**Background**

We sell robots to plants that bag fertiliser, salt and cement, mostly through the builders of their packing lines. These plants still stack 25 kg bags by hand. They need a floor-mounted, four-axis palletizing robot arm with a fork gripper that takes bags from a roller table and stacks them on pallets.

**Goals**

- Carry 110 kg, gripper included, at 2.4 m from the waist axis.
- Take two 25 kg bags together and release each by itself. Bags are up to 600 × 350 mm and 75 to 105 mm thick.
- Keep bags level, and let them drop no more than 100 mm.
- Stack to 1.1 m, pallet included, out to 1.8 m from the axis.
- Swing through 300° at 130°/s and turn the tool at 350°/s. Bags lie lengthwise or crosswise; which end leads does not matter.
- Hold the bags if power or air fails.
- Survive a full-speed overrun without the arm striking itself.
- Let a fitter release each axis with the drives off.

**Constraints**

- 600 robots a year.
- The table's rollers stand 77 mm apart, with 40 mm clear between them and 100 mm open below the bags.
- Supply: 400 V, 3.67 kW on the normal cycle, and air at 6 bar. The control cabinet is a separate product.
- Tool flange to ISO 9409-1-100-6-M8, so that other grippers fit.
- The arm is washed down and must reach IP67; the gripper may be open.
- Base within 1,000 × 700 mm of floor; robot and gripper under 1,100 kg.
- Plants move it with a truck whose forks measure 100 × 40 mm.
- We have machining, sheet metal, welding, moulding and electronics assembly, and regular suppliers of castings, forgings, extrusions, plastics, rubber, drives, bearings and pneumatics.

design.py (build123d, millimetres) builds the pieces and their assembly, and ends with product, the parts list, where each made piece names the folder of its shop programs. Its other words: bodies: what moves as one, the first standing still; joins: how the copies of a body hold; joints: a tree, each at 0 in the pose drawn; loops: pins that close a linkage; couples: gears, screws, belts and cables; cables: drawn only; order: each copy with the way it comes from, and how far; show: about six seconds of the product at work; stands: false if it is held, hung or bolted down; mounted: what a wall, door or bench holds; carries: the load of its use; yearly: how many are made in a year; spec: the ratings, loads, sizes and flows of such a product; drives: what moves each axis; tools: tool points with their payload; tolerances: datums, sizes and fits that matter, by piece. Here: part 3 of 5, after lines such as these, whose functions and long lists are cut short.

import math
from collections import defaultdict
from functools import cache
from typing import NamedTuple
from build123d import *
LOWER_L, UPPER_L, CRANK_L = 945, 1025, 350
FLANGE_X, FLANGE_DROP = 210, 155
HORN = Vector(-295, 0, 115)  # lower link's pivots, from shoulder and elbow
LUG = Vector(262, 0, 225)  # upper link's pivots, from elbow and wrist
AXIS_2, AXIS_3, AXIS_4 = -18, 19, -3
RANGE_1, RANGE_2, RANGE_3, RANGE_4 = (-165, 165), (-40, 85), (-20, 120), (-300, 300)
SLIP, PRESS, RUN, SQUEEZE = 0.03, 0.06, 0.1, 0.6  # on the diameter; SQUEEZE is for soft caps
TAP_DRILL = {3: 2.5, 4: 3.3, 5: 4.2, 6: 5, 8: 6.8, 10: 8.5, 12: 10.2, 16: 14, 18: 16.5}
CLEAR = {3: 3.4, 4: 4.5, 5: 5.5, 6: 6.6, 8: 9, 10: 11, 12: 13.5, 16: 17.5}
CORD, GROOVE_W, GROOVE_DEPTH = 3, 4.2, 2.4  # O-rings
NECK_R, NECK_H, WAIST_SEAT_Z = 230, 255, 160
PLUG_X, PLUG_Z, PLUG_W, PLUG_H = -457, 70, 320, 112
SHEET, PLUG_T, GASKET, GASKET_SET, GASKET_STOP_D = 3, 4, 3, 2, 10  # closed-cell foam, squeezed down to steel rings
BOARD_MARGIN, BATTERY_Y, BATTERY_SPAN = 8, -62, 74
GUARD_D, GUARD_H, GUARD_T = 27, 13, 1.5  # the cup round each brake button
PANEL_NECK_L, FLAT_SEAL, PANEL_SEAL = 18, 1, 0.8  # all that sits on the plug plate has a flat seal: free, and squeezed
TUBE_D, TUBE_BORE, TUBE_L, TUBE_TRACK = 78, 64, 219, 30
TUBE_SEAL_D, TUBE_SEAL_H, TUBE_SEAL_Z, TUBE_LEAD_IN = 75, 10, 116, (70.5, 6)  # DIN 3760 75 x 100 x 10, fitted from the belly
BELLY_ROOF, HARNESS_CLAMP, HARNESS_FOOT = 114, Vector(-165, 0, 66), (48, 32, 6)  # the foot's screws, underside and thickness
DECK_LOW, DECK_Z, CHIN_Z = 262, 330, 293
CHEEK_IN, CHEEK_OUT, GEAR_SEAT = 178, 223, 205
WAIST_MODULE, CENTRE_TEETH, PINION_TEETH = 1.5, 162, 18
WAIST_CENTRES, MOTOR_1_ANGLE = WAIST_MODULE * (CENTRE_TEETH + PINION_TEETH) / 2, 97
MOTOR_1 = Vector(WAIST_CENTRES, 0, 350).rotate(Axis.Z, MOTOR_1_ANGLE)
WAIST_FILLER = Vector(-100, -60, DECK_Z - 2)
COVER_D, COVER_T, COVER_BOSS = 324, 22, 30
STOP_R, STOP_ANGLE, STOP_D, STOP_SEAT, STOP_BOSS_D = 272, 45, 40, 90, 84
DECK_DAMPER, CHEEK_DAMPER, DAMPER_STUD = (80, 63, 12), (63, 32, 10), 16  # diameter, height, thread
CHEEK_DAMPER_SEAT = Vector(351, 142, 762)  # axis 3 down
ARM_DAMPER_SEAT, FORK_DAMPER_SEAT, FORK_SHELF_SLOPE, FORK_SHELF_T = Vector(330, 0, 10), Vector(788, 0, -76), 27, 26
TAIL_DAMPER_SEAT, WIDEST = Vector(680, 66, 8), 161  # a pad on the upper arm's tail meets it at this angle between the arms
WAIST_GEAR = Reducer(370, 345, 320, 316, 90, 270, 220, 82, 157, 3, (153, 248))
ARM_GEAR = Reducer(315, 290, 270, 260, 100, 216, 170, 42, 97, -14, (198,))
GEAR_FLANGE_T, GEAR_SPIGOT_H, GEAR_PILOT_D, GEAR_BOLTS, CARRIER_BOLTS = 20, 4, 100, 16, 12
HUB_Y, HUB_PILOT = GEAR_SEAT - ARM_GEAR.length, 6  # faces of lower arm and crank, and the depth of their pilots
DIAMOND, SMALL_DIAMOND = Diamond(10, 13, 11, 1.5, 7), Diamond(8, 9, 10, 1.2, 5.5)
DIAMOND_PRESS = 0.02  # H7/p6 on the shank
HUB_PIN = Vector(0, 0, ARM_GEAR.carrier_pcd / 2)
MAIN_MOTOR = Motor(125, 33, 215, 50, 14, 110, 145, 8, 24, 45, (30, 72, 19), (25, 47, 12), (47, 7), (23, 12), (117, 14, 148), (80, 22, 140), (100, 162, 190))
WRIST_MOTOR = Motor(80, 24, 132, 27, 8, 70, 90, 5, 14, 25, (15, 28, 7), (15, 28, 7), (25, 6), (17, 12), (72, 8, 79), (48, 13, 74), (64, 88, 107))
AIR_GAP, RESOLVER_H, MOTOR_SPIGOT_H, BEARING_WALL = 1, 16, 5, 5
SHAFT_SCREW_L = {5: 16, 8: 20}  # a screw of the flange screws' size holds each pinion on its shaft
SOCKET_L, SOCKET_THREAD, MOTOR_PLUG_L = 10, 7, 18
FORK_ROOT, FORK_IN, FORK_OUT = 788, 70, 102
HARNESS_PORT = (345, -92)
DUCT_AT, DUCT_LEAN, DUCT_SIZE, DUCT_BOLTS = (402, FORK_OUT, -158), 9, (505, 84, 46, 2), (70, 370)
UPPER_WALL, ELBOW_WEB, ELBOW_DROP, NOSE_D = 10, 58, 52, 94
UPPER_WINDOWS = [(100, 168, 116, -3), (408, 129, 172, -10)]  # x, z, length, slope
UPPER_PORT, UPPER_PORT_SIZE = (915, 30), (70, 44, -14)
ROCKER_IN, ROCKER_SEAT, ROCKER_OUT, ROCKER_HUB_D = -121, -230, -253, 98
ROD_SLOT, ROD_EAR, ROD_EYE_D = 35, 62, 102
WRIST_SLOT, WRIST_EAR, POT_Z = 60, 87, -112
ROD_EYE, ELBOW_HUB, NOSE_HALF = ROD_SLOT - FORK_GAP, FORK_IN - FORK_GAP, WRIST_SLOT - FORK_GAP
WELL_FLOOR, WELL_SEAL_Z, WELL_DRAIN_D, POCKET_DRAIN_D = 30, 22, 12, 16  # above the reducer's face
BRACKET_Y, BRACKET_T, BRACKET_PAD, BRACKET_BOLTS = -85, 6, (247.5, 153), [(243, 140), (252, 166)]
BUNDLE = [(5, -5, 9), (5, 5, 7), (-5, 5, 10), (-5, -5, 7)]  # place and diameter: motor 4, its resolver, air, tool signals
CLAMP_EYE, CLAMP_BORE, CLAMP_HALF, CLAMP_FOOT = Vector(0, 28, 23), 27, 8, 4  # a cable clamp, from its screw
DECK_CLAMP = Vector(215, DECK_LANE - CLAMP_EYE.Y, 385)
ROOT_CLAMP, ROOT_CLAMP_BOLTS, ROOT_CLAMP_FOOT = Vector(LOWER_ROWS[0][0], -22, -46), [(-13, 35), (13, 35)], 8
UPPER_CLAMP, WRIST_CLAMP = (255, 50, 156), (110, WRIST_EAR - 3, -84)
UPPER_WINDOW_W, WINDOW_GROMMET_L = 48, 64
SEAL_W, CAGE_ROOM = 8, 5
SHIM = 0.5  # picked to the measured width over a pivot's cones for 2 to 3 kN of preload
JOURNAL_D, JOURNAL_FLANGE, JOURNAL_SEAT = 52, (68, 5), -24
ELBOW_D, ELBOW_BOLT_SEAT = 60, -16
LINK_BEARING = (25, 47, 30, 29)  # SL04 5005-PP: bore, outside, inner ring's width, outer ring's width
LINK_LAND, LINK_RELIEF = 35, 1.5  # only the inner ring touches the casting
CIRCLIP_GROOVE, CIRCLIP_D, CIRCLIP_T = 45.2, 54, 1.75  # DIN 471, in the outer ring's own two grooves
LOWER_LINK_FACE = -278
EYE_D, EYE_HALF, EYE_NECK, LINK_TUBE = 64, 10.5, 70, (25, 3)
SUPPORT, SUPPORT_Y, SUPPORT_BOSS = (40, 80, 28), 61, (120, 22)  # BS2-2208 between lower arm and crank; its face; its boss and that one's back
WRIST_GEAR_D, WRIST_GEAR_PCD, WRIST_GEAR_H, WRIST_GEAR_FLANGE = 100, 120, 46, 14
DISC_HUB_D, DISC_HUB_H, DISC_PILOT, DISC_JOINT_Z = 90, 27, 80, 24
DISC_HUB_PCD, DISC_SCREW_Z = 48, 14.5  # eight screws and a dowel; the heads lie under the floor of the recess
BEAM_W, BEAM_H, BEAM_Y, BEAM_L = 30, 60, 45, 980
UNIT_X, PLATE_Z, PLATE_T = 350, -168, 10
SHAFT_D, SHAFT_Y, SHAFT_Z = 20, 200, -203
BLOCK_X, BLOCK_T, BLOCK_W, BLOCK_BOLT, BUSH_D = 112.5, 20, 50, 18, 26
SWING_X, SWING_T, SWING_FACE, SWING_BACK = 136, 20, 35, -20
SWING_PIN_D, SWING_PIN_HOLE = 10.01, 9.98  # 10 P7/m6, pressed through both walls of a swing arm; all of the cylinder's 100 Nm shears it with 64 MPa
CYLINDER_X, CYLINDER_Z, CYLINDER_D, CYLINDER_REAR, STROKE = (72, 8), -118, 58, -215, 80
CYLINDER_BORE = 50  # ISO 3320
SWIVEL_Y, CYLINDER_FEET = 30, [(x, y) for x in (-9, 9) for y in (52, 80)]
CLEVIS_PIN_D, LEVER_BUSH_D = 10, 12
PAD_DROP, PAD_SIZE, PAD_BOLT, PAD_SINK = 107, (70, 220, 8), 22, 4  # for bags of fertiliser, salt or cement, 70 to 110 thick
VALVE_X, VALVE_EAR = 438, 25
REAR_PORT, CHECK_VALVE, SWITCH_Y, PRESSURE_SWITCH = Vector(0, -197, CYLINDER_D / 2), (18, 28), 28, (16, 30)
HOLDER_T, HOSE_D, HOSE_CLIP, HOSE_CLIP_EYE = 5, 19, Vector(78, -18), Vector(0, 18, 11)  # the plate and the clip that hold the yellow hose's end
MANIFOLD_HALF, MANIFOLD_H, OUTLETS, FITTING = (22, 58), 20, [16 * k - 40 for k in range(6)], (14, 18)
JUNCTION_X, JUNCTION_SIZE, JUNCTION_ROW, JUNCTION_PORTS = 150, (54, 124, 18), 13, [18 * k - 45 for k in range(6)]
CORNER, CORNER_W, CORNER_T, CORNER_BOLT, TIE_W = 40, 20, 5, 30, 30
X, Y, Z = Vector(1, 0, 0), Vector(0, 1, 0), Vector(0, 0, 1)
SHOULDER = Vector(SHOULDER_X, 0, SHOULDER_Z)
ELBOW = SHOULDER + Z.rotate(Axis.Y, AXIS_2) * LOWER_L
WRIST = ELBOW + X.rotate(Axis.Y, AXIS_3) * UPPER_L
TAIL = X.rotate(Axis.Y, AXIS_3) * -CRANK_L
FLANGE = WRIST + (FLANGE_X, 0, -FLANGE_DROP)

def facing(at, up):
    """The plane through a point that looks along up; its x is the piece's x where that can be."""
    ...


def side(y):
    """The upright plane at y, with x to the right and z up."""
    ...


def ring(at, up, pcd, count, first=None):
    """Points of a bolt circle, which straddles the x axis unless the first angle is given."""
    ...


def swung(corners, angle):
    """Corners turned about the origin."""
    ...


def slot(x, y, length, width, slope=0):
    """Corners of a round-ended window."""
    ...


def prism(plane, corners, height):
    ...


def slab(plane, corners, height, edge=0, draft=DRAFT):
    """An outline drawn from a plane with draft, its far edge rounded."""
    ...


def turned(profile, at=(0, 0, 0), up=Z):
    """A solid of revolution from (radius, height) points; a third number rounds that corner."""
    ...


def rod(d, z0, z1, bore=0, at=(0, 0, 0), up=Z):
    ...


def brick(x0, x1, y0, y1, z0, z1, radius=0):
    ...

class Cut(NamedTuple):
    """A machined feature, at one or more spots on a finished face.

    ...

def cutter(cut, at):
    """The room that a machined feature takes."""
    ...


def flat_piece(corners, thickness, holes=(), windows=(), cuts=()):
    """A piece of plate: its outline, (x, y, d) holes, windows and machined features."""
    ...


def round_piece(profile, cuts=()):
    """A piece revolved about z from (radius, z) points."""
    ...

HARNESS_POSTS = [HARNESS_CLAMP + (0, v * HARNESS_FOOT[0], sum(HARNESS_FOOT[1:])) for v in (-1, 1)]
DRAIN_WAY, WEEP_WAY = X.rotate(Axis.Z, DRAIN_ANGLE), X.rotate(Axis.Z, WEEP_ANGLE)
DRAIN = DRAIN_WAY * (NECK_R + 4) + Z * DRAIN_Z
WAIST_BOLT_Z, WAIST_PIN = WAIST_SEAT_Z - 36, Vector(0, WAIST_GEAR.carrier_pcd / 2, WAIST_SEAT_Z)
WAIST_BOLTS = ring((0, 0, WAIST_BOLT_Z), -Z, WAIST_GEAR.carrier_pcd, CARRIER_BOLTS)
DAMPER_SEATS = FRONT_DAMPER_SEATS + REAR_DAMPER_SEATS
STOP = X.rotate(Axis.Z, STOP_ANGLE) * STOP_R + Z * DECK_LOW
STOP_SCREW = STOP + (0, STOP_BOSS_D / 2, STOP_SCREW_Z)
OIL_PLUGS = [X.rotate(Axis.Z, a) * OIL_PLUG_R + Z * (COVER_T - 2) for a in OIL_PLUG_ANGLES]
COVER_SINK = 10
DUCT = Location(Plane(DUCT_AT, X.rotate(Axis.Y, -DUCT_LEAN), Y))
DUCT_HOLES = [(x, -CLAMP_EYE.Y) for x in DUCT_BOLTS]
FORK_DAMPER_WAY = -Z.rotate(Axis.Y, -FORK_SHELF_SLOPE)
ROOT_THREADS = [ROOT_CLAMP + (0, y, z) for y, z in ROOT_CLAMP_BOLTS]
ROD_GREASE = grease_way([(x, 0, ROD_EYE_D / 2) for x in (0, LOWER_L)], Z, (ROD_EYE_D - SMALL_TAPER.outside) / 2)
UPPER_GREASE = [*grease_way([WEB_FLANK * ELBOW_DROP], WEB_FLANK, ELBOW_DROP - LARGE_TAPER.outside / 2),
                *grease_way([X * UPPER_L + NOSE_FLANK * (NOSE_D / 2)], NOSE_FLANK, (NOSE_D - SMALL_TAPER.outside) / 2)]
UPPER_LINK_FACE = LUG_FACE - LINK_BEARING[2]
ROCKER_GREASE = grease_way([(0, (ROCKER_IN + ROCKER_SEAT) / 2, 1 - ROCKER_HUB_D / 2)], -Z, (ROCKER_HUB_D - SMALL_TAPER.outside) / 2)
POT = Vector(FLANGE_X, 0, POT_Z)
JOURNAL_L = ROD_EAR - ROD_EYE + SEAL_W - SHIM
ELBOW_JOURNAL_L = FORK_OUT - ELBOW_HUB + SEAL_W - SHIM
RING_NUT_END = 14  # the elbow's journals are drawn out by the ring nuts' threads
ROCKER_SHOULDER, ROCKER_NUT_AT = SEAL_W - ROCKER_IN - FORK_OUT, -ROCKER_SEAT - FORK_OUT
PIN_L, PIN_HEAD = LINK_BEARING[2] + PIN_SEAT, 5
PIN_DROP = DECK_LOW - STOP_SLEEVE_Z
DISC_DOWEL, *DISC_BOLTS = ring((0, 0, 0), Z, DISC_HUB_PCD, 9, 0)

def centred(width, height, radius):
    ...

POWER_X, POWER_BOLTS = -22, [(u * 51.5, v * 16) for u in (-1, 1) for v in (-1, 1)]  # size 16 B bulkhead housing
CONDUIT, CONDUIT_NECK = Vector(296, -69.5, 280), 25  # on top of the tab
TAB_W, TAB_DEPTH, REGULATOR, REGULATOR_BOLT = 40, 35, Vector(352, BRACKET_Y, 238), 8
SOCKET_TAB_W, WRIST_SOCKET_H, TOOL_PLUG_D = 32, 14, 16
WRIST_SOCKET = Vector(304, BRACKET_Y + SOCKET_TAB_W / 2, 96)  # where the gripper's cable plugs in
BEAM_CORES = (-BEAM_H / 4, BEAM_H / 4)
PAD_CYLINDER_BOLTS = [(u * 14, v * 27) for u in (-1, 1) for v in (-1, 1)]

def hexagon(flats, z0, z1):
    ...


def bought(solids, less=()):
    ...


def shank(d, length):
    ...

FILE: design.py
def make_diamond_pin(pin):
    """The round shank lies under z = 0; the head is relieved to two lands, which look along x."""
    r = (pin.d - SLIP) / 2
    relief = [(-pin.d / 2, pin.land / 2, 0), (0, pin.waist / 2, 0), (pin.d / 2, pin.land / 2, 0), (pin.d / 2, pin.d, 0), (-pin.d / 2, pin.d, 0)]
    return bought([turned([*shank(pin.d + DIAMOND_PRESS, pin.shank), (r, 0), (r, pin.head - 2), (r - 1, pin.head), (0, pin.head)])],
                  [prism(Plane.XY, swung(relief, angle), pin.head) for angle in (0, 180)])


def make_swing_pin():
    """A dowel with a pulling thread in its outer end, at z = 0."""
    length = SWING_FACE - SWING_BACK
    return bought([turned([*shank(SWING_PIN_D, length), (0, 0)])], [rod(6, -10, 0), rod(TAP_DRILL[6], -16, 0)])


def make_ring(bore, outside, thickness):
    """A washer, shim, spacer, plain bush or shaft seal."""
    return bought([rod(outside, 0, thickness, bore)])


def make_circlip():
    return bought([rod(CIRCLIP_D, 0, CIRCLIP_T, CIRCLIP_GROOVE)], [brick(0, CIRCLIP_D, -2, 2, 0, CIRCLIP_T)])


def make_o_ring(bore):
    with BuildPart() as o_ring:
        Torus((bore + CORD) / 2, CORD / 2)
    return o_ring.part


def raceway(bearing, play=0):
    """The two ends of a cup's raceway; z = 0 is the cone's back face."""
    return [(bearing.outside / 2 - 6 - play, -bearing.width), (bearing.outside / 2 - 2 - play, bearing.cup - bearing.width)]


def make_cup(bearing):
    back, front = raceway(bearing)
    return round_piece([back, (bearing.outside / 2, back[1], 1), (bearing.outside / 2, front[1]), front])


def make_cone(bearing):
    """In one with rollers and cage"""
    r = bearing.bore / 2
    return round_piece([(r, -bearing.width), *raceway(bearing, RUN / 2), (r + 7, -3), (r + 7, 0), (r, 0, 1)])


def make_pivot_seal(shaft, bearing):
    """Its lip looks outward: it keeps water out, and lets spent grease pass."""
    lip, rim = (shaft - SQUEEZE) / 2, (bearing.seal + SQUEEZE) / 2
    return round_piece([(lip + 1.5, 0), (rim, 0, 0.8), (rim, SEAL_W), (rim - 2.5, SEAL_W), (rim - 2.5, 2.5), (lip + 3.5, 2.5), (lip + 3.5, SEAL_W - 1),
                        (lip + 1, SEAL_W - 1), (lip, SEAL_W - 2.5)])


def make_grease_nipple():
    return bought([turned([*shank(6, 6), (2.2, 0), (2.2, 6), (3.2, 8), (2, 10), (0, 10)]), hexagon(7, 0, 3)])


def make_link_ring(inner):
    """Rings of a sealed link bearing, the inner one with its two rows of rollers; z = 0 is the middle."""
    bore, outside, wide, narrow = LINK_BEARING
    rib, race, rows, lip = LINK_LAND / 2, 20.5, 11, EYE_HALF + CIRCLIP_T + RUN / 2
    if inner:
        half = [(bore / 2, wide / 2, 0.5), (rib, wide / 2), (rib, rows), (race, rows)]
    else:
        half = [(race + SLIP, rows + SLIP), (rib + 0.5, rows + SLIP), (rib + 0.5, narrow / 2), (outside / 2, narrow / 2, 0.5), (outside / 2, lip),
                (CIRCLIP_GROOVE / 2, lip), (CIRCLIP_GROOVE / 2, EYE_HALF), (outside / 2, EYE_HALF)]
    return round_piece([*half, *((r, -z, *edge) for r, z, *edge in reversed(half))])


def make_support_ring(inner):
    """Rings of the sealed support bearing, the inner one with its rollers; z = 0 is its face."""
    bore, outside, width = SUPPORT
    if inner:
        return round_piece([(bore / 2, -width, 1), (25, -width), (25, 4 - width), (35, 4 - width), (35, -4), (25, -4), (25, 0), (bore / 2, 0, 1)])
    race, edge = 35 + SLIP, 4 - SLIP
    return round_piece([(26, -width), (outside / 2, -width, 1), (outside / 2, 0, 1), (26, 0), (26, -edge), (race, -edge), (race, edge - width), (26, edge - width)])


GEAR_TOP, CARRIER_TOP, CARRIER_SEAT = GEAR_FLANGE_T + GEAR_SPIGOT_H, 12, -2


def groove(diameter, z0):
    return rod(diameter + CORD, z0, z0 + GROOVE_DEPTH, diameter + CORD - 2 * GROOVE_W)


def make_gear_case(g):
    """The case; its ring of pins is a plain bore"""
    body, spigot, room, pins, end = (g.body_d - RUN) / 2, (g.spigot_d - RUN) / 2, g.body_d / 2 - 10, g.carrier_d / 2 + 1, 8 - g.length
    shell = turned([(room, end), (body - 1, end), (body, end + 1), (body, 0), (g.flange_d / 2, 0), (g.flange_d / 2, GEAR_FLANGE_T), (spigot, GEAR_FLANGE_T),
                    (spigot, GEAR_TOP), (spigot - 8.5, GEAR_TOP), (spigot - 8.5, CARRIER_TOP), (room, CARRIER_TOP),
                    (room, -18), (pins, -18), (pins, 42 - g.length), (room, 42 - g.length)])
    return bought([shell], [groove(g.spigot_d - 10, GEAR_TOP - GROOVE_DEPTH), [rod(CLEAR[12], 0, GEAR_FLANGE_T, 0, p) for p in ring((0, 0, 0), Z, g.pcd, GEAR_BOLTS)]])


def make_gear_ring(g, width):
    """A main bearing or the lip seal, between case and carrier."""
    return bought([rod(g.body_d - 20, 0, width, g.carrier_d)])


DISCS_TOP, DISC_PLAY, POST_D, CRANK_PIN_D, ECCENTRIC_D, CRANK_GEAR_D = -18, 0.5, 22, 22, 30, 55

def disc_thickness(g):
    return (g.length - 60) / 2


def cranks(g):
    return ring((0, 0, 0), Z, g.crank_pcd, 3, 0)


def make_cycloid_disc(g):  # without its lobes
    high = disc_thickness(g) - DISC_PLAY
    return bought([rod(g.carrier_d, DISC_PLAY, high, g.bore)],
                  [[rod(POST_D + 5, 0, high, 0, p) for p in ring((0, 0, 0), Z, g.carrier_pcd, CARRIER_BOLTS)],
                   [rod(ECCENTRIC_D, 0, high, 0, p) for p in cranks(g)]])


def make_eccentric_shaft(g):
    """In one with its needle bearings and its spur gear, without the throw"""
    return bought([rod(CRANK_PIN_D, 20 - g.length, g.crank_gear_z), rod(ECCENTRIC_D, DISCS_TOP - 2 * disc_thickness(g), DISCS_TOP),
                   rod(CRANK_GEAR_D, g.crank_gear_z, g.crank_gear_z + 9)])


def make_gear_carrier(g, hollow):
    """Two flanges and the posts between them: hollow and tapped, or bolted right through."""
    bolts = ring((0, 0, 0), Z, g.carrier_pcd, CARRIER_BOLTS)
    flanges = [rod(g.carrier_d - RUN, *span) for span in ((-g.length, DISCS_TOP - 2 * disc_thickness(g)), (DISCS_TOP, CARRIER_TOP))]
    crank_seats = [[rod(d, z, CARRIER_TOP, 0, p) for p in cranks(g)] for d, z in ((CRANK_PIN_D, 20 - g.length), (CRANK_GEAR_D + 2, g.crank_gear_z - 0.5))]
    if hollow:
        holes = [rod(g.bore, -g.length - 5, CARRIER_TOP), rod(100 + RUN, -10, CARRIER_TOP), rod(112, -10, 2 + RUN), [rod(12, -g.length, 28 - g.length, 0, p) for p in bolts]]
    else:
        holes = [rod(g.bore, -20, CARRIER_TOP), [rod(CLEAR[12], -g.length, 0, 0, p) for p in bolts], [rod(20, CARRIER_SEAT, CARRIER_TOP, 0, p) for p in bolts]]
    return bought([*flanges, [rod(POST_D, -g.length, 0, 0, p) for p in bolts], rod(GEAR_PILOT_D - SLIP, -g.length - 5, -g.length)],
                  [*holes, *crank_seats, [groove(d, -g.length) for d in g.face_seals], rod(DIAMOND.d, -g.length, DIAMOND.head + 1 - g.length, 0, Y * (g.carrier_pcd / 2))])


def make_centre_gear():
    """Drawn to its roots and the pinion to its tips, and in one with its bearing"""
    rim = WAIST_CENTRES - 15.5
    return bought([turned([(41, -10), (55, -10), (55, 2), (50, 2), (50, 27), (rim, 27), (rim, 45), (41, 45)])])


def motor_key(m, play=0):
    return brick(0, m.shaft_d * 0.62, -m.shaft_d / 6, m.shaft_d / 6, 2 - m.shaft_l - play, -8 + play)


def shaft_thread(m):
    """Depth of the DIN 332 centre thread in a motor's shaft."""
    return 2.5 * m.screw


def pinion_seat(m):
    """Where the head of a pinion's screw bears, with one and a half diameters of its thread in the shaft."""
    return 1.5 * m.screw - m.shaft_l - SHAFT_SCREW_L[m.screw]


def make_pinion(m, d, reach, tooth_d):
    """A reducer's input gear. It slides onto the motor's keyed shaft, and a screw draws it against the shaft's end; z = 0 is the motor's flange."""
    return bought([rod(d, -m.shaft_l - 4, -7), rod(tooth_d, -reach, -m.shaft_l - 4)],
                  [cutter(Cut("shaft seat", "seat", Z, [], m.shaft_d, m.shaft_l - 7), Z * -7), motor_key(m, 1),
                   rod(CLEAR[m.screw], -reach, 0), rod(1.5 * m.screw + 2.5, -reach, pinion_seat(m))])


def make_wrist_case():
    r, top = (WRIST_GEAR_D - SLIP) / 2, WRIST_GEAR_H
    shell = turned([(40.05, -WRIST_GEAR_FLANGE), (68, -WRIST_GEAR_FLANGE), (68, 0), (r, 0), (r, top - 1), (r - 1, top), (35, top), (35, 30), (40.05, 30)])
    return bought([shell], [[rod(CLEAR[6], -WRIST_GEAR_FLANGE, 0, 0, p) for p in ring((0, 0, 0), Z, WRIST_GEAR_PCD, 8)],
                            rod(WRIST_GEAR_D, WELL_SEAL_Z - GROOVE_W / 2, WELL_SEAL_Z + GROOVE_W / 2, WRIST_GEAR_D - 2 * GROOVE_DEPTH),
                            [rod(5, -11, 0, 0, p) for p in ring(Z * top, Z, WRIST_MOTOR.pcd, 4)]])


WRIST_FACE = DISC_JOINT_Z - FLANGE_DROP - POT_Z


def make_wrist_carrier():
    return bought([rod(DISC_PILOT - SLIP, WRIST_FACE, 29)],
                  [rod(24, 2, 29), [rod(8, WRIST_FACE, WRIST_FACE + 17, 0, p) for p in DISC_BOLTS],
                   rod(SMALL_DIAMOND.d, WRIST_FACE, WRIST_FACE + SMALL_DIAMOND.shank, 0, DISC_DOWEL)])


def motor_section(m):
    """A square with its corners cut."""
    a, b = m.width / 2, m.width / 2 - m.corner
    return [(x, y, 4) for x, y in ((a, -b), (a, b), (b, a), (-b, a), (-a, b), (-a, -b), (-b, -a), (b, -a))]


def sockets(m, further=0):
    """The mouths of the power and the resolver socket on the cover, or points further out."""
    power = m.width / 2 - m.corner - m.sockets[0] / 2
    return [Vector(x, -m.width / 2 - SOCKET_L - further, m.length - m.cover / 2) for x in (power, power - sum(m.sockets) / 2 - 6)]


def make_motor_plug(d):
    """In one with its coupling nut, without key and contacts"""
    return round_piece([(0, 0), (d / 2, 0), (d / 2, -SOCKET_THREAD), (d / 2 + 2, -SOCKET_THREAD, 0.5), (d / 2 + 2, 4, 0.5), (d / 2, 4),
                        (d / 2, MOTOR_PLUG_L - 5), (d / 2 - 2, MOTOR_PLUG_L), (0, MOTOR_PLUG_L)])


def motor_bearing_levels(m):
    """The drive end's bearing stands right behind the seal."""
    return m.seal[1] - MOTOR_SPIGOT_H, m.stator[2]


def make_motor_bearing(bore, outside, width):
    return bought([rod(outside, 0, width, bore + SLIP)])


def make_motor_seal(m):  # a plain ring
    return make_ring(m.bearing[0], *m.seal)


def make_motor_case(m):
    top = m.length - m.cover
    flange = brick(-m.width / 2, m.width / 2, -m.width / 2, m.width / 2, 0, m.flange_t, m.width * 0.11)
    front, rear = motor_bearing_levels(m)
    hub = rod(m.bearing[1] + 2 * BEARING_WALL, front, front + m.bearing[2])
    return bought([prism(Plane.XY, motor_section(m), top), flange, rod(m.spigot_d - SLIP, -MOTOR_SPIGOT_H, 0)],
                  [rod(*m.stator) - hub, rod(*m.brake), rod(m.rear_bearing[0] + RUN, front, top), rod(m.seal[0], -MOTOR_SPIGOT_H, front), groove(m.spigot_d + 6, 0),
                   [rod(outside, z, z + width) for (_, outside, width), z in ((m.bearing, front), (m.rear_bearing, rear))],
                   [rod(CLEAR[m.screw], 0, m.flange_t, 0, p) for p in ring((0, 0, 0), Z, m.pcd, 4)]])


def make_motor_stator(m):
    """The stack, and the winding's heads at both its ends."""
    (outside, low, high), (d, *stack) = m.stator, m.rotor
    return bought([rod(outside, *stack, d + 2 * AIR_GAP), rod(outside - 8, low + 1, high - 1, d + 6 * AIR_GAP)])


def make_motor_rotor(m):
    journals = [rod(m.bearing[0], -MOTOR_SPIGOT_H, m.rotor[1]), rod(m.rear_bearing[0], m.rotor[2], m.stator[2] + m.rear_bearing[2])]
    return bought([rod(m.shaft_d, -m.shaft_l, m.brake[2] + RESOLVER_H), *journals, rod(*m.rotor), motor_key(m)], [rod(m.screw, 0, shaft_thread(m), 0, Z * -m.shaft_l)])


def make_motor_brake(m):
    return bought([rod(*m.brake, m.shaft_d + 1)])


def make_motor_resolver(m):
    return bought([rod(m.width * 0.42, m.brake[2], m.brake[2] + RESOLVER_H, m.shaft_d + 1)])


def make_motor_cover(m):
    top = m.length - m.cover
    heads = [rod(m.width * 0.07, -6, 1.5, 0, p) for p in ring(Z * m.length, Z, m.width * 0.9, 4)]
    necks = [rod(d, -SOCKET_L - 6, 0, 0, p, -Y) for p, d in zip(sockets(m), m.sockets)]
    return bought([slab(Plane.XY.offset(top), motor_section(m), m.cover, 2, draft=1), *heads, *necks], [rod(m.width - 14, top, m.length - 7)])


def make_oil_plug():
    return bought([turned([*shank(12, 12), (9.5, 0), (9.5, 4, 1), (0, 4)])], [hexagon(6, -3, 4)])


def make_drain_plug():
    return bought([turned([*shank(12, 12), (10.5, 0), (10.5, 3), (0, 3)]), hexagon(22, 3, 22)])


def make_set_screw(d, length, key):
    return bought([turned([*shank(d, length), (0, 0)])], [hexagon(key, -length / 2.5, 0)])


def make_damper(d, height, stud):
    return round_piece([*shank(stud, DAMPER_STUD), (d / 2, 0), (d / 2, 4), (d / 2 - 3, height, 6), (0, height)])


def make_sealing_cap():
    return round_piece([(0, -1), (37, -1), (37, -8), (40.5, -8, 1), (40.5, 1, 1), (0, 1)])


STRANDS = ring((0, 0, 0), Z, 46, 10, 0)
STRAND_D = (7, 7, 12, 7, 12, 10, 7, 12, 7, 9)


def make_waist_grommet():
    """Grips and seals each strand of the harness."""
    return bought([rod(TUBE_BORE + SQUEEZE, -20, 0)], [[rod(d, -20, 0, 0, p) for p, d in zip(STRANDS, STRAND_D)]])


def make_harness_clamp():
    """Hangs under the belly's roof round a second grommet, and takes the harness's pull and twist off the plugs."""
    reach, low, thickness = HARNESS_FOOT
    return bought([brick(-TUBE_BORE / 2 - 5, TUBE_BORE / 2 + 5, -TUBE_BORE / 2 - 5, low + 4, -20, 0, 12), brick(-reach - 10, reach + 10, low, low + thickness, -20, 0)],
                  [rod(TUBE_BORE, -20, 0), [rod(CLEAR[6], low, low + thickness, 0, (x, 0, -10), Y) for x in (-reach, reach)]])


def strand_ways(half):
    """The holes in which a grommet or an insert grips the arm harness."""
    return [rod(d, -half, half, 0, (a, b, 0)) for a, b, d in BUNDLE]


PORT_GRIP = (-25, -10)


def make_lower_arm_grommet():
    inner, outer = PORT_GRIP
    return bought([turned([(0, inner), (33, inner), (35, -22), (33.3, -22), (32.8, 0), (38, 0), (38, 3, 1), (26, 3), (16, outer), (0, outer)])], [strand_ways(-inner)])


def make_upper_arm_grommet():
    length, width, slope = UPPER_PORT_SIZE
    return bought([prism(Plane.XY.offset(-UPPER_WALL / 2), slot(0, 0, length, width, -slope), UPPER_WALL)], [strand_ways(UPPER_WALL)])


def make_window_grommet():
    """Fills the rear end of the upper arm's far window, with a lip on each side of the wall."""
    layers = [(-UPPER_WALL / 2 - 2, 2, 3), (-UPPER_WALL / 2, UPPER_WALL, 0), (UPPER_WALL / 2, 2, 8)]
    return bought([prism(Plane.XY.offset(z), slot(0, 0, WINDOW_GROMMET_L + lip, UPPER_WINDOW_W + lip, UPPER_WINDOWS[1][3]), high) for z, high, lip in layers],
                  [strand_ways(UPPER_WALL)])


def make_clamp_insert():
    return bought([rod(CLAMP_BORE + SQUEEZE, -CLAMP_HALF, CLAMP_HALF)], [strand_ways(CLAMP_HALF)])


def make_root_clamp():
    """Its flange lies across the harness, on the end of the lower arm's back wall; z = 0 is the eye's middle."""
    x, y = ROOT_CLAMP_BOLTS[1]
    return bought([rod(CLAMP_BORE + 10, -CLAMP_HALF, CLAMP_HALF), brick(-x - 8, x + 8, -4, y + 8, CLAMP_HALF - ROOT_CLAMP_FOOT, CLAMP_HALF, 6)],
                  [rod(CLAMP_BORE, -CLAMP_HALF, CLAMP_HALF), [rod(CLEAR[6], -CLAMP_HALF, CLAMP_HALF, 0, at) for at in ROOT_CLAMP_BOLTS]])


def make_hose_clip():
    return bought([rod(2 * HOSE_CLIP_EYE.Z, -CLAMP_HALF, CLAMP_HALF, 0, HOSE_CLIP_EYE, X), brick(-CLAMP_HALF, CLAMP_HALF, -7, HOSE_CLIP_EYE.Y + 3, 0, 2)],
                  [rod(HOSE_D, -CLAMP_HALF, CLAMP_HALF, 0, HOSE_CLIP_EYE, X), rod(CLEAR[5], 0, 2)])


def make_cable_clamp():
    return bought([rod(CLAMP_BORE + 10, -CLAMP_HALF, CLAMP_HALF, 0, CLAMP_EYE, X), brick(-CLAMP_HALF, CLAMP_HALF, CLAMP_EYE.Y - 8, CLAMP_EYE.Y + 8, 0, 8),
                   brick(-CLAMP_HALF, CLAMP_HALF, -8, CLAMP_EYE.Y, 0, CLAMP_FOOT)],
                  [rod(CLAMP_BORE, -CLAMP_HALF, CLAMP_HALF, 0, CLAMP_EYE, X), rod(CLEAR[6], 0, CLAMP_FOOT)])


EARTH_BARREL = Vector(0, -18, 3)


def make_earth_lug():
    return bought([rod(10, 0, 1), brick(-2.5, 2.5, -12, 0, 0, 1), rod(5.6, 0, 9, 0, EARTH_BARREL, Y)], [rod(5.3, 0, 1)])


def make_panel_part(d, height, bore):
    """A socket, button or fitting with an M16 x 1.5 neck through a panel at z = 0."""
    return round_piece([*shank(16, PANEL_NECK_L), (d / 2, 0), (d / 2, 3), (d / 2 - 2, 3), (d / 2 - 2, height), (bore / 2, height), (bore / 2, height - 2), (0, height - 2)])


def make_button_guard():
    """A cup that only a finger's tip gets into"""
    return bought([rod(GUARD_D, 0, GUARD_H, 16.3)], [rod(GUARD_D - 2 * GUARD_T, GUARD_T, GUARD_H)])


def make_conduit_fitting():
    return round_piece([(9, -14), (CONDUIT_NECK / 2, -14), (CONDUIT_NECK / 2, 0), (17, 0), (17, 26, 2), (9, 26)])


def make_power_socket():
    return bought([brick(-56.5, 56.5, -21.5, 21.5, 0, 4, 4), brick(-46, 46, -21, 21, 4, 28, 6), brick(-40, 40, -16, 16, -18, 0, 2)],
                  [brick(-41, 41, -17, 17, 14, 28, 3), [rod(CLEAR[4], 0, 4, 0, (x, y, 0)) for x, y in POWER_BOLTS]])


def make_socket_gasket():
    return flat_piece(centred(113, 43, 4), FLAT_SEAL, [(x, y, CLEAR[4]) for x, y in POWER_BOLTS], [centred(86, 35, 3)])


def make_battery():
    return bought([brick(-28, 28, -17, 17, 0, 22, 4), brick(-44, 44, -8, 8, 0, 3, 4)], [[rod(CLEAR[4], 0, 3, 0, X * (u * BATTERY_SPAN / 2)) for u in (-1, 1)]])


def make_regulator():
    return bought([brick(-15, 15, 0, 30, -16, 16, 4), rod(20, 16, 50, 0, Y * 15), rod(26, 15, 26, 0, Y * 15, X)],
                  [[rod(4, 0, 10, 0, X * (u * REGULATOR_BOLT), Y) for u in (-1, 1)]])


def make_bush():
    return round_piece([(SHAFT_D / 2, -17), (BUSH_D / 2, -17, 0.5), (BUSH_D / 2, 0), (16, 0), (16, 3), (SHAFT_D / 2, 3)])


def make_beam_cap():
    return bought([brick(-BEAM_W / 2, BEAM_W / 2, -BEAM_H / 2, BEAM_H / 2, 0, 3, 2), *(rod(TAP_DRILL[8] + PRESS, -8, 0, 0, Y * y) for y in BEAM_CORES)])


def make_cylinder_bracket():
    """The barrel swivels between its cheeks, so the rod takes no side load."""
    sole = PLATE_Z - CYLINDER_Z
    cheek = [(44, sole, 0), (88, sole, 0), (88, sole + 12, 0), (SWIVEL_Y + 8, 12, 10), (SWIVEL_Y - 12, 12, 10), (SWIVEL_Y - 12, -10, 10), (44, sole + 12, 0)]
    return bought([brick(-27, 27, 44, 88, sole, sole + 12), *(prism(Plane.YZ.offset(x), cheek, 10) for x in (-27, 17))],
                  [rod(12 + RUN, -27, 27, 0, Y * SWIVEL_Y, X), [rod(6, 0, 12, 0, (x, y, sole)) for x, y in CYLINDER_FEET]])


def make_cylinder_barrel():
    trunnions = [rod(d, -half, half, 0, Y * SWIVEL_Y, X) for d, half in ((12, 27), (18, 17 - RUN))]
    tube = turned([(0, CYLINDER_REAR), (CYLINDER_D / 2, CYLINDER_REAR, 2), (CYLINDER_D / 2, -180), (27, -180), (27, -20), (CYLINDER_D / 2, -20),
                   (CYLINDER_D / 2, 15, 2), (16, 15), (16, 45), (0, 45)], up=Y)
    return bought([tube, *trunnions], [rod(CYLINDER_BORE, -30 - STROKE, -6, up=Y), rod(20 + RUN, -6, 45, up=Y), rod(10, -10, 1, 0, REAR_PORT)])


CLEVIS_Y = SHAFT_Y + STROKE / 2


def make_cylinder_rod():
    return bought([rod(CYLINDER_BORE - RUN, -30, -6, up=Y), rod(20, -6, CLEVIS_Y - 36, up=Y), brick(-16, 16, CLEVIS_Y - 40, CLEVIS_Y + 13, -12, 12, 3)],
                  [brick(-8, 8, CLEVIS_Y - 28, CLEVIS_Y + 13, -12, 12), rod(CLEVIS_PIN_D, -16, 16, 0, Y * CLEVIS_Y, X)])


def make_pad_cylinder():
    return bought([brick(-30, 30, -38, 38, -67, 0, 5)], [[rod(10 + RUN, -67, -3, 0, X * x) for x in (-20, 0, 20)], rod(25, -62, -6),
                                                        [rod(6, -14, 0, 0, (x, y, 0)) for x, y in PAD_CYLINDER_BOLTS]])


def make_pad_slide():
    return bought([brick(-29, 29, -32, 32, -PAD_DROP, 10 - PAD_DROP, 4), *(rod(10, 10 - PAD_DROP, -34, 0, X * x) for x in (-20, 0, 20)), rod(25 - RUN, -40, -34)],
                  [[rod(6, -PAD_DROP, 10 - PAD_DROP, 0, Y * y) for y in (-PAD_BOLT, PAD_BOLT)]])


VALVE_HALF = 19
VALVE_EXHAUSTS = [(-VALVE_HALF, 0, z) for z in (30, 70)]


def make_valve():
    """The body, a neck, and the coil."""
    return bought([brick(-VALVE_HALF, VALVE_HALF, -16, 16, 0, 82, 3), brick(-16, 16, -13, 13, 82, 85, 2), brick(-VALVE_HALF, VALVE_HALF, -16, 16, 85, 110, 3),
                   brick(-32, 32, -8, 8, 0, 5, 3)],
                  [[rod(CLEAR[5], 0, 5, 0, X * x) for x in (-VALVE_EAR, VALVE_EAR)], [rod(10, -10, 0, 0, at, -X) for at in VALVE_EXHAUSTS],
                   brick(-15, 15, -11, 11, 109, 110, 2)])


def make_silencer():
    return bought([turned([*shank(10, 7), (8, 0), (8, 8), (4, 42), (0, 42)]), hexagon(17, 0, 8)])


def make_air_fitting(d, height):
    """A check valve or pressure switch that screws into a port."""
    return bought([turned([*shank(10, 7), (d / 2 - 2, 0), (d / 2 - 2, 5), (d / 2, 5), (d / 2, height, 2), (0, height)]), hexagon(d - 1, 0, 5)])


def make_tube_fitting(tube):
    """A push-in fitting, driven by the hexagon in its bore."""
    d, height = FITTING
    return bought([turned([*shank(10, 7), (d / 2, 0), (d / 2, height - 3), (d / 2 - 1, height - 3), (d / 2 - 1, height), (0, height)])],
                  [rod(tube, 3, height), hexagon(tube - 2, -7, 3)])


def make_corner_bracket():
    """Its legs lie along y and z, with a web at each side."""
    web = [(0, 0, 0), (CORNER, 0, 0), (CORNER, CORNER_T + 1, 0), (CORNER_T + 1, CORNER, 0), (0, CORNER, 0)]
    return bought([prism(Plane.YZ.offset(-CORNER_W / 2), web, CORNER_W)],
                  [brick(2.5 - CORNER_W / 2, CORNER_W / 2 - 2.5, CORNER_T, CORNER, CORNER_T, CORNER),
                   [rod(CLEAR[6], 0, CORNER_T, 0, leg * CORNER_BOLT, up) for leg, up in ((Y, Z), (Z, Y))]])


INLET_PORT, SWITCH_PORT = (Vector(MANIFOLD_HALF[0], y, MANIFOLD_H / 2) for y in (-8, SWITCH_Y))
OUTLET_PORTS = [Vector(-MANIFOLD_HALF[0], y, MANIFOLD_H / 2) for y in OUTLETS]
AIR_PORTS = [(INLET_PORT, X), (SWITCH_PORT, X), *((at, -X) for at in OUTLET_PORTS)]
MANIFOLD_SEAT = 5  # under the heads of its bolts


def make_manifold():
    """A gallery joins the inlet, the pressure switch's port and six outlets."""
    (x, y), gallery = MANIFOLD_HALF, Vector(10 - MANIFOLD_HALF[0], 0, MANIFOLD_H / 2)
    return bought([brick(-x, x, -y, y, 0, MANIFOLD_H, 4)],
                  [*([rod(d, z, MANIFOLD_H, 0, Y * at) for at in (-BEAM_Y, BEAM_Y)] for d, z in ((CLEAR[8], 0), (15, MANIFOLD_SEAT))),
                   [rod(10, -10, 0, 0, at, up) for at, up in AIR_PORTS], [rod(5, gallery.X - x, 0, 0, at, X) for at in (INLET_PORT, SWITCH_PORT)],
                   rod(6, OUTLETS[0] - 2, OUTLETS[-1] + 2, 0, gallery, Y)])


JUNCTION_SOCKETS = [Vector(x, y, -JUNCTION_SIZE[2] - SOCKET_L) for x in (-JUNCTION_ROW, JUNCTION_ROW) for y in JUNCTION_PORTS]
TRUNK_SOCKET = Vector(JUNCTION_SIZE[0] / 2 + SOCKET_L, -14, -JUNCTION_SIZE[2] / 2)


def make_junction_box():
    """Hangs under the long beams, its twelve sockets looking down."""
    width, length, height = JUNCTION_SIZE
    return bought([prism(Plane.XY, centred(width, length, 5), -height), [rod(8, -SOCKET_L, 0, 0, at, -Z) for at in JUNCTION_SOCKETS],
                   rod(TOOL_PLUG_D, -SOCKET_L, 0, 0, TRUNK_SOCKET, X)], [[rod(CLEAR[5], -height, 0, 0, Y * y) for y in (-BEAM_Y, BEAM_Y)]])


# ---------------------------------------------------------------- places, joins and the order of assembly

LOWER = Location(SHOULDER, (0, AXIS_2 - 90, 0))
CRANK = Location(SHOULDER, (0, AXIS_3, 0))
PUSH_ROD = Location(SHOULDER + TAIL, (0, AXIS_2 - 90, 0))
UPPER = Location(ELBOW, (0, AXIS_3, 0))
TILT = Location(WRIST)
TOOL = Location(FLANGE, (0, 0, AXIS_4))
FLOOR = Location()
QUARTER_TURN, HALF_TURN = Rot(0, 0, 90), Rot(0, 0, 180)
PLACES, BODIES, JOINS, JOINTS, LOOPS, COUPLES, DRIVES = defaultdict(list), defaultdict(list, base=[]), [], [], [], [], []


def on(at, up):
    return Location(facing(at, up))


def station(at, along):
    """A place on the arm harness: z runs along it, and y lies toward the link's own z."""
    return Location(Plane(Vector(at), Z.cross(Vector(along)), Vector(along)))


def point(place, at=(0, 0, 0)):
    return (place * Pos(*at)).position


def heading(place, way=Z):
    return point(place, way) - place.position


def copy(piece, body, place):
    """Places one more copy of a piece, and gives its name."""
    PLACES[piece].append(place)
    BODIES[body].append(last(piece))
    return last(piece)


def last(piece):
    return f"{piece}-{len(PLACES[piece])}"


def put(names, way, travel):
    return {"put": names, "from": way, "travel": travel}


def start(piece, body, place):
    return {"put": [copy(piece, body, place)]}


def fit(piece, body, places, travel, into=None, join="press", way=Z):
    """The step that brings copies in along their own z."""
    names = [copy(piece, body, place) for place in places]
    JOINS.extend([name, into, join] for name in names if into)
    return put(names, heading(places[0], way), travel)


def screws(size, body, place, spots, up=Z, further=5):
    return fit(size, body, [place * on(at, up) for at in spots], int(size.rpartition("x")[2]) + further)


def group(name, steps, way, travel):
    return [{"group": name, "steps": steps}, put(["@" + name], way, travel)]


def hinge(name, parent, child, at, axis=Y, span=None, **more):
    JOINTS.append({"name": name, "type": "hinge", "on": parent, "moves": child, "at": at, "axis": axis, **({"range": span} if span else {}), **more})


def reducer(kind, g, case_body, case_at, carrier_body, carrier_at):
    """The parts of a main reducer."""
    return [copy(f"{kind} reducer case", case_body, case_at), copy(f"{kind} reducer carrier", carrier_body, carrier_at),
            *(copy(f"{kind} main bearing", case_body, case_at * Pos(0, 0, z)) for z in (-18, 20 - g.length)),
            copy(f"{kind} lip seal", case_body, case_at * Pos(0, 0, 8 - g.length)),
            *(copy(f"{kind} cycloid disc", carrier_body, carrier_at * Pos(0, 0, DISCS_TOP - k * disc_thickness(g))) for k in (1, 2)),
            *(copy(f"{kind} eccentric shaft", carrier_body, carrier_at * Pos(p)) for p in cranks(g))]


def gear_seal(g, place):
    return fit(f"O-ring {g.spigot_d - 10 - CORD}", "frame", [place * Pos(0, 0, GEAR_TOP - GROOVE_DEPTH / 2)], 80)


def face_seals(g, body, place):
    return [fit(f"O-ring {d - CORD}", body, [place * Pos(0, 0, GROOVE_DEPTH / 2 - g.length)], 20, way=-Z) for d in g.face_seals]


def cable_clamps(body, places, screw):
    return [fit("Cable clamp", body, places, 50), fit(screw, body, [place * Pos(0, 0, CLAMP_FOOT) for place in places], 25)]


def harness_grip(body, link, foot, screw):
    """A cable clamp on a link, with the insert that its screwed-down eye squeezes onto the strands."""
    return [*cable_clamps(body, [link * foot], screw), fit("Clamp insert", body, [link * eye_of(foot)], 20, last("Cable clamp"))]


def eye_of(foot):
    return station(point(foot, CLAMP_EYE), heading(foot, X))


def motor(kind, m, joint, body, place, pinion, **rating):
    """Steps that screw the pinion to a motor on the bench, fit the motor on its O-ring and plug it in."""
    seal = fit(f"O-ring {m.spigot_d + 6 - CORD}", body, [place * Pos(0, 0, GROOVE_DEPTH / 2)], 40)
    parts = [copy(f"{kind} motor {part}", body, place) for part in ("case", "stator", "brake", "resolver", "cover")]
    parts += [copy(f"{kind} motor {part}", body, place * Pos(0, 0, z))
              for part, z in zip(("lip seal", "bearing", "rear bearing"), (-MOTOR_SPIGOT_H, *motor_bearing_levels(m)))]
    rotor = copy(f"{kind} motor rotor", f"{joint} rotor", place)
    bench = [{"put": [*parts, rotor]}, put([pinion], heading(place, -Z), m.shaft_l + 5),
             screws(f"Screw M{m.screw}x{SHAFT_SCREW_L[m.screw]}", f"{joint} rotor", place, [Z * pinion_seat(m)], -Z, 20)]
    hinge(f"{joint} rotor", body, f"{joint} rotor", point(place), heading(place))
    DRIVES.append({"joint": joint, "by": [parts[1], rotor], "brake": True, **rating})
    return [seal, *group(f"{joint} motor", bench, heading(place), 240),
            screws(f"Screw M{m.screw}x{25 if m is MAIN_MOTOR else 16}", body, place, ring(Z * m.flange_t, Z, m.pcd, 4)),
            *(fit(plug, body, [place * on(at, -Y)], 15) for plug, at in zip((f"{kind} power plug", "Resolver plug"), sockets(m)))]


def geared(follower, driver, ratio, *between):
    COUPLES.append({"follows": follower, "drive": driver, "ratio": ratio, "between": between, "unit": True})


def taper(kind, housing, housing_body, shaft_body, at):
    """The step that presses a tapered roller bearing's cup down to its shoulder."""
    rings = [copy(f"{kind} bearing cup", housing_body, at), copy(f"{kind} bearing cone", shaft_body, at)]
    JOINS.append([rings[0], housing, "press"])
    return put(rings, heading(at), 50)


def tapers(kind, housing, housing_body, shaft_body, faces):
    """A bearing in each face of an eye, and then the seal, which also keeps the cone in until its journal comes."""
    return [step for face in faces for step in (taper(kind, housing, housing_body, shaft_body, face * Pos(0, 0, -SEAL_W)),
                                                fit(f"{kind} bearing seal", housing_body, [face * Pos(0, 0, -SEAL_W)], 15, housing))]


def both_sides(place, x, half):
    return [place * on(X * x + up * half, up) for up in (-Y, Y)]


def nipples(body, place, cuts):
    return [fit("Grease nipple", body, [place * on(at, cut.up) for at in cut.spots], 12) for cut in cuts if cut.kind == "tap"]


def shimmed(piece, body, fork, at, shim, length, *nut):
    """Steps that slip a shim on a journal, run its ring nut on if it has one, and press it through the fork's ear."""
    steps = [start(piece, body, at), fit(shim, body, [at * Pos(0, 0, -length - SHIM)], 75, way=-Z), *(fit(name, body, [at], 150) for name in nut)]
    JOINS.append([last(piece), fork, "press"])
    return group(last(piece).lower(), steps, heading(at), 110)


def fork_pivot(piece, body, fork, place, x, ear):
    """Two journals through a fork into the eye's bearings. They butt, so the tie bolt, at 180 Nm, clamps steel on steel and not through the rollers."""
    near, far = both_sides(place, x, ear)
    steps, journals = [], []
    for at in (near, far):
        steps += shimmed(piece, body, fork, at, "Shim", JOURNAL_L)
        journals.append(last(piece))
    return [*steps, screws(f"Screw M16x{2 * (ear + JOURNAL_SEAT) + 24}", body, far, [Z * JOURNAL_SEAT]),
            fit("Lock nut M16", body, [near * Pos(0, 0, JOURNAL_SEAT)], 35),
            *(fit("Pivot cap", body, [at * Pos(0, 0, JOURNAL_FLANGE[1])], 10, name, "snap") for at, name in zip((near, far), journals))]


MOTOR_1_AT = Location(MOTOR_1) * HALF_TURN
GEAR_AT = [on(SHOULDER - Y * GEAR_SEAT, -Y), on(SHOULDER + Y * GEAR_SEAT, Y) * HALF_TURN]
ARM_MOTOR_AT = [at * Pos(0, 0, GEAR_FLANGE_T + COVER_BOSS) for at in GEAR_AT]
MOTOR_4_AT = TILT * Location(POT + Z * WRIST_GEAR_H) * HALF_TURN
PLUGS = on((PLUG_X - GASKET_SET, 0, PLUG_Z), -X)
DUCT_CLAMPS = [DUCT * Pos(x, y, DUCT_SIZE[3]) for x, y in DUCT_HOLES]
ROOT_GRIP, LOWER_PORT_GRIP = station(ROOT_CLAMP - X * CLAMP_HALF, X), station((HARNESS_PORT[0], 99, HARNESS_PORT[1]), Y)
FAR_WALL = UPPER_CLAMP[1] - UPPER_WALL / 2
UPPER_PORT_GRIP = station((UPPER_PORT[0], FAR_WALL, UPPER_PORT[1]), Y)


def window_grip():
    x, z, length, slope = UPPER_WINDOWS[1]
    return station(Vector(x, FAR_WALL, z) - X.rotate(Axis.Y, -slope) * ((length - WINDOW_GROMMET_L) / 2), -Y)


def build_waist():
    gear = Pos(0, 0, WAIST_SEAT_Z + WAIST_GEAR.length)
    hinge("waist", "base", "frame", point(gear), Z, RANGE_1)
    hinge("centre gear", "frame", "centre gear", point(gear), Z)
    unit = [*reducer("Waist", WAIST_GEAR, "frame", gear, "base", gear), copy("Centre gear", "centre gear", gear)]
    pinion = copy("Waist pinion", "waist rotor", MOTOR_1_AT)
    geared("centre gear", "waist", -18, "Centre gear-1", "Waist reducer carrier-1")
    geared("waist rotor", "centre gear", -CENTRE_TEETH / PINION_TEETH, pinion, "Centre gear-1")
    pin = [start("Stop pin", "frame", Pos(STOP)), fit("Stop sleeve", "frame", [Pos(STOP - Z * PIN_DROP)], PIN_DROP + STOP_SEAT + 5, "Stop pin-1")]
    turret = [start("Frame", "frame", FLOOR), fit("Cable tube", "frame", [Pos(0, 0, DECK_Z - 2)], TUBE_L + 10, "Frame-1"),
              *group("waist reducer", [{"put": unit}, gear_seal(WAIST_GEAR, gear), *face_seals(WAIST_GEAR, "base", gear)], -Z, TUBE_L),
              screws("Screw M12x40", "frame", gear, ring((0, 0, 0), Z, WAIST_GEAR.pcd, GEAR_BOLTS), -Z),
              *group("stop pin", pin, -Z, STOP_SEAT + 10), screws("Set screw M10x25", "frame", FLOOR, [STOP_SCREW], Y)]
    clamp = on(HARNESS_CLAMP + X * 10, X)
    grip = [start("Harness clamp", "base", clamp), fit("Waist grommet", "base", [clamp], 30, "Harness clamp-1")]
    return [start("Base", "base", FLOOR), fit("Diamond pin", "base", [Pos(WAIST_PIN)], 120, "Base-1"),
            fit("Waist drain plug", "base", [on(DRAIN, DRAIN_WAY)], 25),
            *group("turret", turret, Z, TUBE_L), screws("Screw M12x60", "base", FLOOR, WAIST_BOLTS, -Z),
            fit("Tube seal", "base", [Pos(0, 0, TUBE_SEAL_Z)], 140, "Base-1", way=-Z),
            fit("Waist grommet", "frame", [Pos(0, 0, DECK_Z)], 30, "Cable tube-1"),
            *group("harness clamp", grip, -Z, 120), screws("Screw M6x20", "base", FLOOR, [p - Z * HARNESS_FOOT[2] for p in HARNESS_POSTS], -Z),
            *motor("Main", MAIN_MOTOR, "waist", "frame", MOTOR_1_AT, pinion, rated=2200, peak=5000, speed=145),
            fit("Oil plug", "frame", [Pos(WAIST_FILLER)], 20), fit("Deck damper", "frame", [Pos(*at) for at in DAMPER_SEATS], 25),
            fit("Cheek damper", "frame", [on(CHEEK_DAMPER_SEAT, -X)], 25), *harness_grip("frame", FLOOR, Pos(DECK_CLAMP), "Button screw M6x16")]

def build_shoulder():
    """Crank and lower arm go in together, on a hoist until their reducers are bolted on.

    The bearing between them hands the push rod's force straight from one to the other, so that it hardly tilts the reducers."""
    # The controller also keeps 20 to 160 degrees between the arms, and the gripper clear of the robot; listed as two free ranges
    hinge("shoulder", "frame", "lower arm", SHOULDER, span=[a - AXIS_2 for a in RANGE_2], after={"flange": 90 - AXIS_4})
    hinge("crank", "frame", "crank", SHOULDER, span=[a - AXIS_3 for a in RANGE_3], after={"shoulder": sum(RANGE_3) / 2 - AXIS_2, "flange": 90 - AXIS_4})
    crank, arm = ([start(piece, body, place), fit("Diamond pin", body, [place * on(up * HUB_Y + HUB_PIN, up)], 20, last(piece))]
                  for piece, body, place, up in (("Crank", "crank", CRANK, Y), ("Lower arm", "lower arm", LOWER, -Y)))
    rings = [copy(f"Support bearing {part} ring", body, on(SHOULDER + Y * SUPPORT_Y, Y)) for part, body in (("outer", "lower arm"), ("inner", "crank"))]
    JOINS.append([rings[0], "Lower arm-1", "press"])
    crank.append(fit("Crank pin", "crank", [on(SHOULDER, Y)], 40, "Crank-1", way=-Z))
    arm += [fit("Root clamp", "lower arm", [LOWER * ROOT_GRIP], 20, way=-Z), screws("Screw M6x20", "lower arm", LOWER, [p - X * ROOT_CLAMP_FOOT for p in ROOT_THREADS], -X),
            fit("Clamp insert", "lower arm", [LOWER * ROOT_GRIP], 20, "Root clamp-1", way=-Z)]
    steps = group("arms", [*arm, put(rings, Y, 40), *group("crank", crank, Y, 40)], Z, 500)
    hubs = [LOWER * on(-Y * GEAR_SEAT, -Y), CRANK * on(Y * GEAR_SEAT, Y) * HALF_TURN]
    for joint, body, gear, hub, motor_at in zip(("shoulder", "crank"), ("lower arm", "crank"), GEAR_AT, hubs, ARM_MOTOR_AT):
        unit, pinion = reducer("Arm", ARM_GEAR, "frame", gear, body, hub), copy("Arm pinion", f"{joint} rotor", motor_at)
        geared(f"{joint} rotor", joint, 201 * round(heading(gear).Y), pinion, unit[1])
        cover = gear * Pos(0, 0, GEAR_FLANGE_T)
        steps += [*group(f"{joint} reducer", [{"put": unit}, *face_seals(ARM_GEAR, body, hub)], heading(gear), 140),
                  screws("Screw M12x120", body, hub, ring(Z * CARRIER_SEAT, Z, ARM_GEAR.carrier_pcd, CARRIER_BOLTS)),
                  gear_seal(ARM_GEAR, gear), fit("Gear cover", "frame", [cover], 40),
                  screws("Screw M12x55", "frame", cover, ring(Z * (COVER_T - COVER_SINK), Z, ARM_GEAR.pcd, GEAR_BOLTS)),
                  *motor("Main", MAIN_MOTOR, joint, "frame", motor_at, pinion, rated=2900, peak=7000, speed=110 if joint == "shoulder" else 120),
                  fit("Drain plug", "frame", [cover * Pos(OIL_PLUGS[2])], 20), fit("Oil plug", "frame", [cover * Pos(p) for p in OIL_PLUGS[:2]], 20)]
    dampers = (("Damper", ARM_DAMPER_SEAT, Z), ("Fork damper", FORK_DAMPER_SEAT, FORK_DAMPER_WAY), ("Tail damper", TAIL_DAMPER_SEAT, Z))
    return [*steps, *(fit(piece, "lower arm", [LOWER * on(at, up)], 25) for piece, at, up in dampers), fit("Cable duct", "lower arm", [LOWER * DUCT], 20),
            *(step for foot in DUCT_CLAMPS for step in harness_grip("lower arm", LOWER, foot, "Button screw M6x16")),
            fit("Lower arm grommet", "lower arm", [LOWER * LOWER_PORT_GRIP], 30, "Lower arm-1", "snap")]


def build_elbow():
    hinge("elbow", "lower arm", "upper arm", ELBOW)
    hinge("push rod", "crank", "push rod", SHOULDER + TAIL)
    LOOPS.append({"between": ["push rod", "upper arm"], "at": ELBOW + TAIL, "axis": Y})
    hinge("rocker", "lower arm", "rocker", ELBOW + Y * ROCKER_IN)
    arm = [start("Upper arm", "upper arm", UPPER), *tapers("Elbow", "Upper arm-1", "upper arm", "lower arm", both_sides(UPPER, 0, ELBOW_HUB)),
           *tapers("Pivot", "Upper arm-1", "upper arm", "wrist", both_sides(UPPER, UPPER_L, NOSE_HALF)),
           *nipples("upper arm", UPPER, UPPER_GREASE), *harness_grip("upper arm", UPPER, on(UPPER_CLAMP, Y), "Button screw M6x12"),
           fit("Window grommet", "upper arm", [UPPER * window_grip()], 20, "Upper arm-1", "snap", -Z),
           fit("Upper arm grommet", "upper arm", [UPPER * UPPER_PORT_GRIP], 20, "Upper arm-1")]
    push_rod = [start("Push rod", "push rod", PUSH_ROD), *tapers("Pivot", "Push rod-1", "push rod", "crank", both_sides(PUSH_ROD, 0, ROD_EYE)),
                *tapers("Pivot", "Push rod-1", "push rod", "upper arm", both_sides(PUSH_ROD, LOWER_L, ROD_EYE)), *nipples("push rod", PUSH_ROD, ROD_GREASE)]
    rocker = [start("Rocker", "rocker", Location(ELBOW)), *nipples("rocker", Location(ELBOW), ROCKER_GREASE),
              taper("Pivot", "Rocker-1", "rocker", "lower arm", on(ELBOW + Y * ROCKER_SEAT, -Y)),
              *tapers("Pivot", "Rocker-1", "rocker", "lower arm", [on(ELBOW + Y * ROCKER_IN, Y)])]
    near, far = both_sides(LOWER, LOWER_L, FORK_OUT)
    # The first journal stops on its ring nut and the second on the first; their tie bolt takes 180 Nm too.
    return [*group("upper arm", arm, heading(LOWER, X), 250),
            *(step for piece, at in (("Rocker journal", near), ("Elbow journal", far))
              for step in shimmed(piece, "lower arm", "Lower arm-1", at, "Elbow shim", ELBOW_JOURNAL_L, "Ring nut KM12")),
            screws("Screw M16x110", "lower arm", far, [Z * ELBOW_BOLT_SEAT]),
            fit("Elbow cap", "lower arm", [far * Pos(0, 0, RING_NUT_END)], 20, "Elbow journal-1"),
            *group("push rod", push_rod, heading(CRANK, -X), 200),
            *fork_pivot("Journal", "crank", "Crank-1", CRANK, -CRANK_L, ROD_EAR), *fork_pivot("Journal", "upper arm", "Upper arm-1", UPPER, -CRANK_L, ROD_EAR),
            *group("rocker", rocker, -Y, 150), fit("Ring nut KM8", "lower arm", [near * Pos(0, 0, ROCKER_NUT_AT)], 30),
            fit("Sealing cap", "rocker", [on(ELBOW + Y * ROCKER_OUT, -Y)], 15, "Rocker-1")]


def build_wrist():
    hinge("wrist", "upper arm", "wrist", WRIST)
    # The robot's own range; this gripper's hose allows a quarter turn each way, which is set in the controller
    hinge("flange", "wrist", "tool", point(TILT, POT), Z, [a - AXIS_4 for a in RANGE_4])
    gear = TILT * Pos(POT)
    unit = [copy("Wrist reducer case", "wrist", gear), copy("Wrist reducer carrier", "tool", gear * Rot(0, 0, AXIS_4))]
    pinion = copy("Wrist pinion", "flange rotor", MOTOR_4_AT)
    geared("flange rotor", "flange", 57, pinion, unit[1])
    # The pin is pressed while an anvil still reaches the carrier's back through the motor flange.
    drive = [{"put": unit}, fit("Small diamond pin", "tool", [TOOL * on(DISC_DOWEL + Z * DISC_JOINT_Z, -Z) * QUARTER_TURN], 15, unit[1]),
             fit("O-ring 95", "wrist", [gear * Pos(0, 0, WELL_SEAL_Z)], 50)]
    bracket = [start("Hose bracket", "wrist", TILT * Location(side(BRACKET_Y))),
               fit("Gland tab", "wrist", [TILT * Pos(CONDUIT - Z * BRACKET_T)], 20, "Hose bracket-1", "weld"),
               fit("Socket tab", "wrist", [TILT * Pos(WRIST_SOCKET - Z * BRACKET_T)], 20, "Hose bracket-1", "weld"),
               fit("Wrist socket", "wrist", [TILT * Pos(WRIST_SOCKET)], 25), fit("Panel nut", "wrist", [TILT * on(WRIST_SOCKET - Z * BRACKET_T, -Z)], 15),
               fit("Tool plug", "wrist", [TILT * Pos(WRIST_SOCKET + Z * WRIST_SOCKET_H)], 15),
               fit("Conduit fitting", "wrist", [TILT * Pos(CONDUIT)], 20), fit("Conduit nut", "wrist", [TILT * on(CONDUIT - Z * BRACKET_T, -Z)], 15)]
    bench = [start("Tilt housing", "wrist", TILT),
             *group("wrist reducer", drive, -Z, 70),
             screws("Screw M6x25", "wrist", gear, ring(Z * -WRIST_GEAR_FLANGE, Z, WRIST_GEAR_PCD, 8), -Z),
             *motor("Wrist", WRIST_MOTOR, "flange", "wrist", MOTOR_4_AT, pinion, rated=155, peak=460, speed=400),
             fit("Turning disc", "tool", [TOOL], 20, way=-Z), screws("Screw M8x20", "tool", TOOL, [p + Z * DISC_SCREW_Z for p in DISC_BOLTS], -Z),
             *group("hose bracket", bracket, -Y, 60),
             screws("Screw M6x20", "wrist", TILT, [(x, BRACKET_Y - BRACKET_T, z) for x, z in BRACKET_BOLTS], -Y),
             *harness_grip("wrist", TILT, on(WRIST_CLAMP, Y), "Button screw M6x16"),
             fit("Regulator", "wrist", [TILT * Pos(REGULATOR)], 20, way=Y),
             screws("Screw M4x12", "wrist", TILT, [REGULATOR + (u * REGULATOR_BOLT, -BRACKET_T, 0) for u in (-1, 1)], -Y)]
    return [*group("wrist", bench, heading(UPPER, X), 150), *fork_pivot("Wrist journal", "wrist", "Tilt housing-1", TILT, 0, WRIST_EAR)]


CASTING_OF = {"frame": "Frame-1", "rocker": "Rocker-1", "wrist": "Tilt housing-1"}


def build_link(name, place, length, ends, way):
    """A levelling link, MAG welded on jig pins that set its centres; ends are (the body it is pinned to, the side the pin comes from)."""
    body = name.lower()
    steps = [start(f"{name} tube", body, place * on(X * EYE_NECK, X))]
    eyes = [place * Location(Plane(X * x, neck, up)) for x, neck, (_, up) in zip((0, length), (X, -X), ends)]
    steps += [fit("Link eye", body, [eye], 30, last(f"{name} tube"), "weld", -X) for eye in eyes]
    pins = []
    for eye, (holder, _) in zip(eyes, ends):
        rings = [copy("Link bearing outer ring", body, eye), copy("Link bearing inner ring", holder, eye)]
        JOINS.append([rings[0], steps[1 + eyes.index(eye)]["put"][0], "press"])
        steps += [put(rings, heading(eye), 35), *(fit("Circlip", body, [eye * on(up * EYE_HALF, up)], 15, rings[0], "snap") for up in (Z, -Z))]
        head = eye * Pos(0, 0, LINK_BEARING[2] / 2)
        pins += [fit("Link pin", holder, [head], PIN_L + 5, CASTING_OF[holder]), screws("Button screw M10x80", holder, head, [Z * PIN_HEAD])]
    hinge(body, ends[0][0], body, point(eyes[0]))
    LOOPS.append({"between": [body, ends[1][0]], "at": point(eyes[1]), "axis": Y})
    return [*group(body, steps, way, 120), *pins]


def build_links():
    half = LINK_BEARING[2] / 2
    return [*build_link("Lower link", Pos(HORN + Y * (LOWER_LINK_FACE - half)) * LOWER, LOWER_L, [("frame", -Y), ("rocker", -Y)], -Y),
            *build_link("Upper link", Pos(LUG + Y * (UPPER_LINK_FACE + half)) * UPPER, UPPER_L, [("rocker", Y), ("wrist", -Y)], Z)]
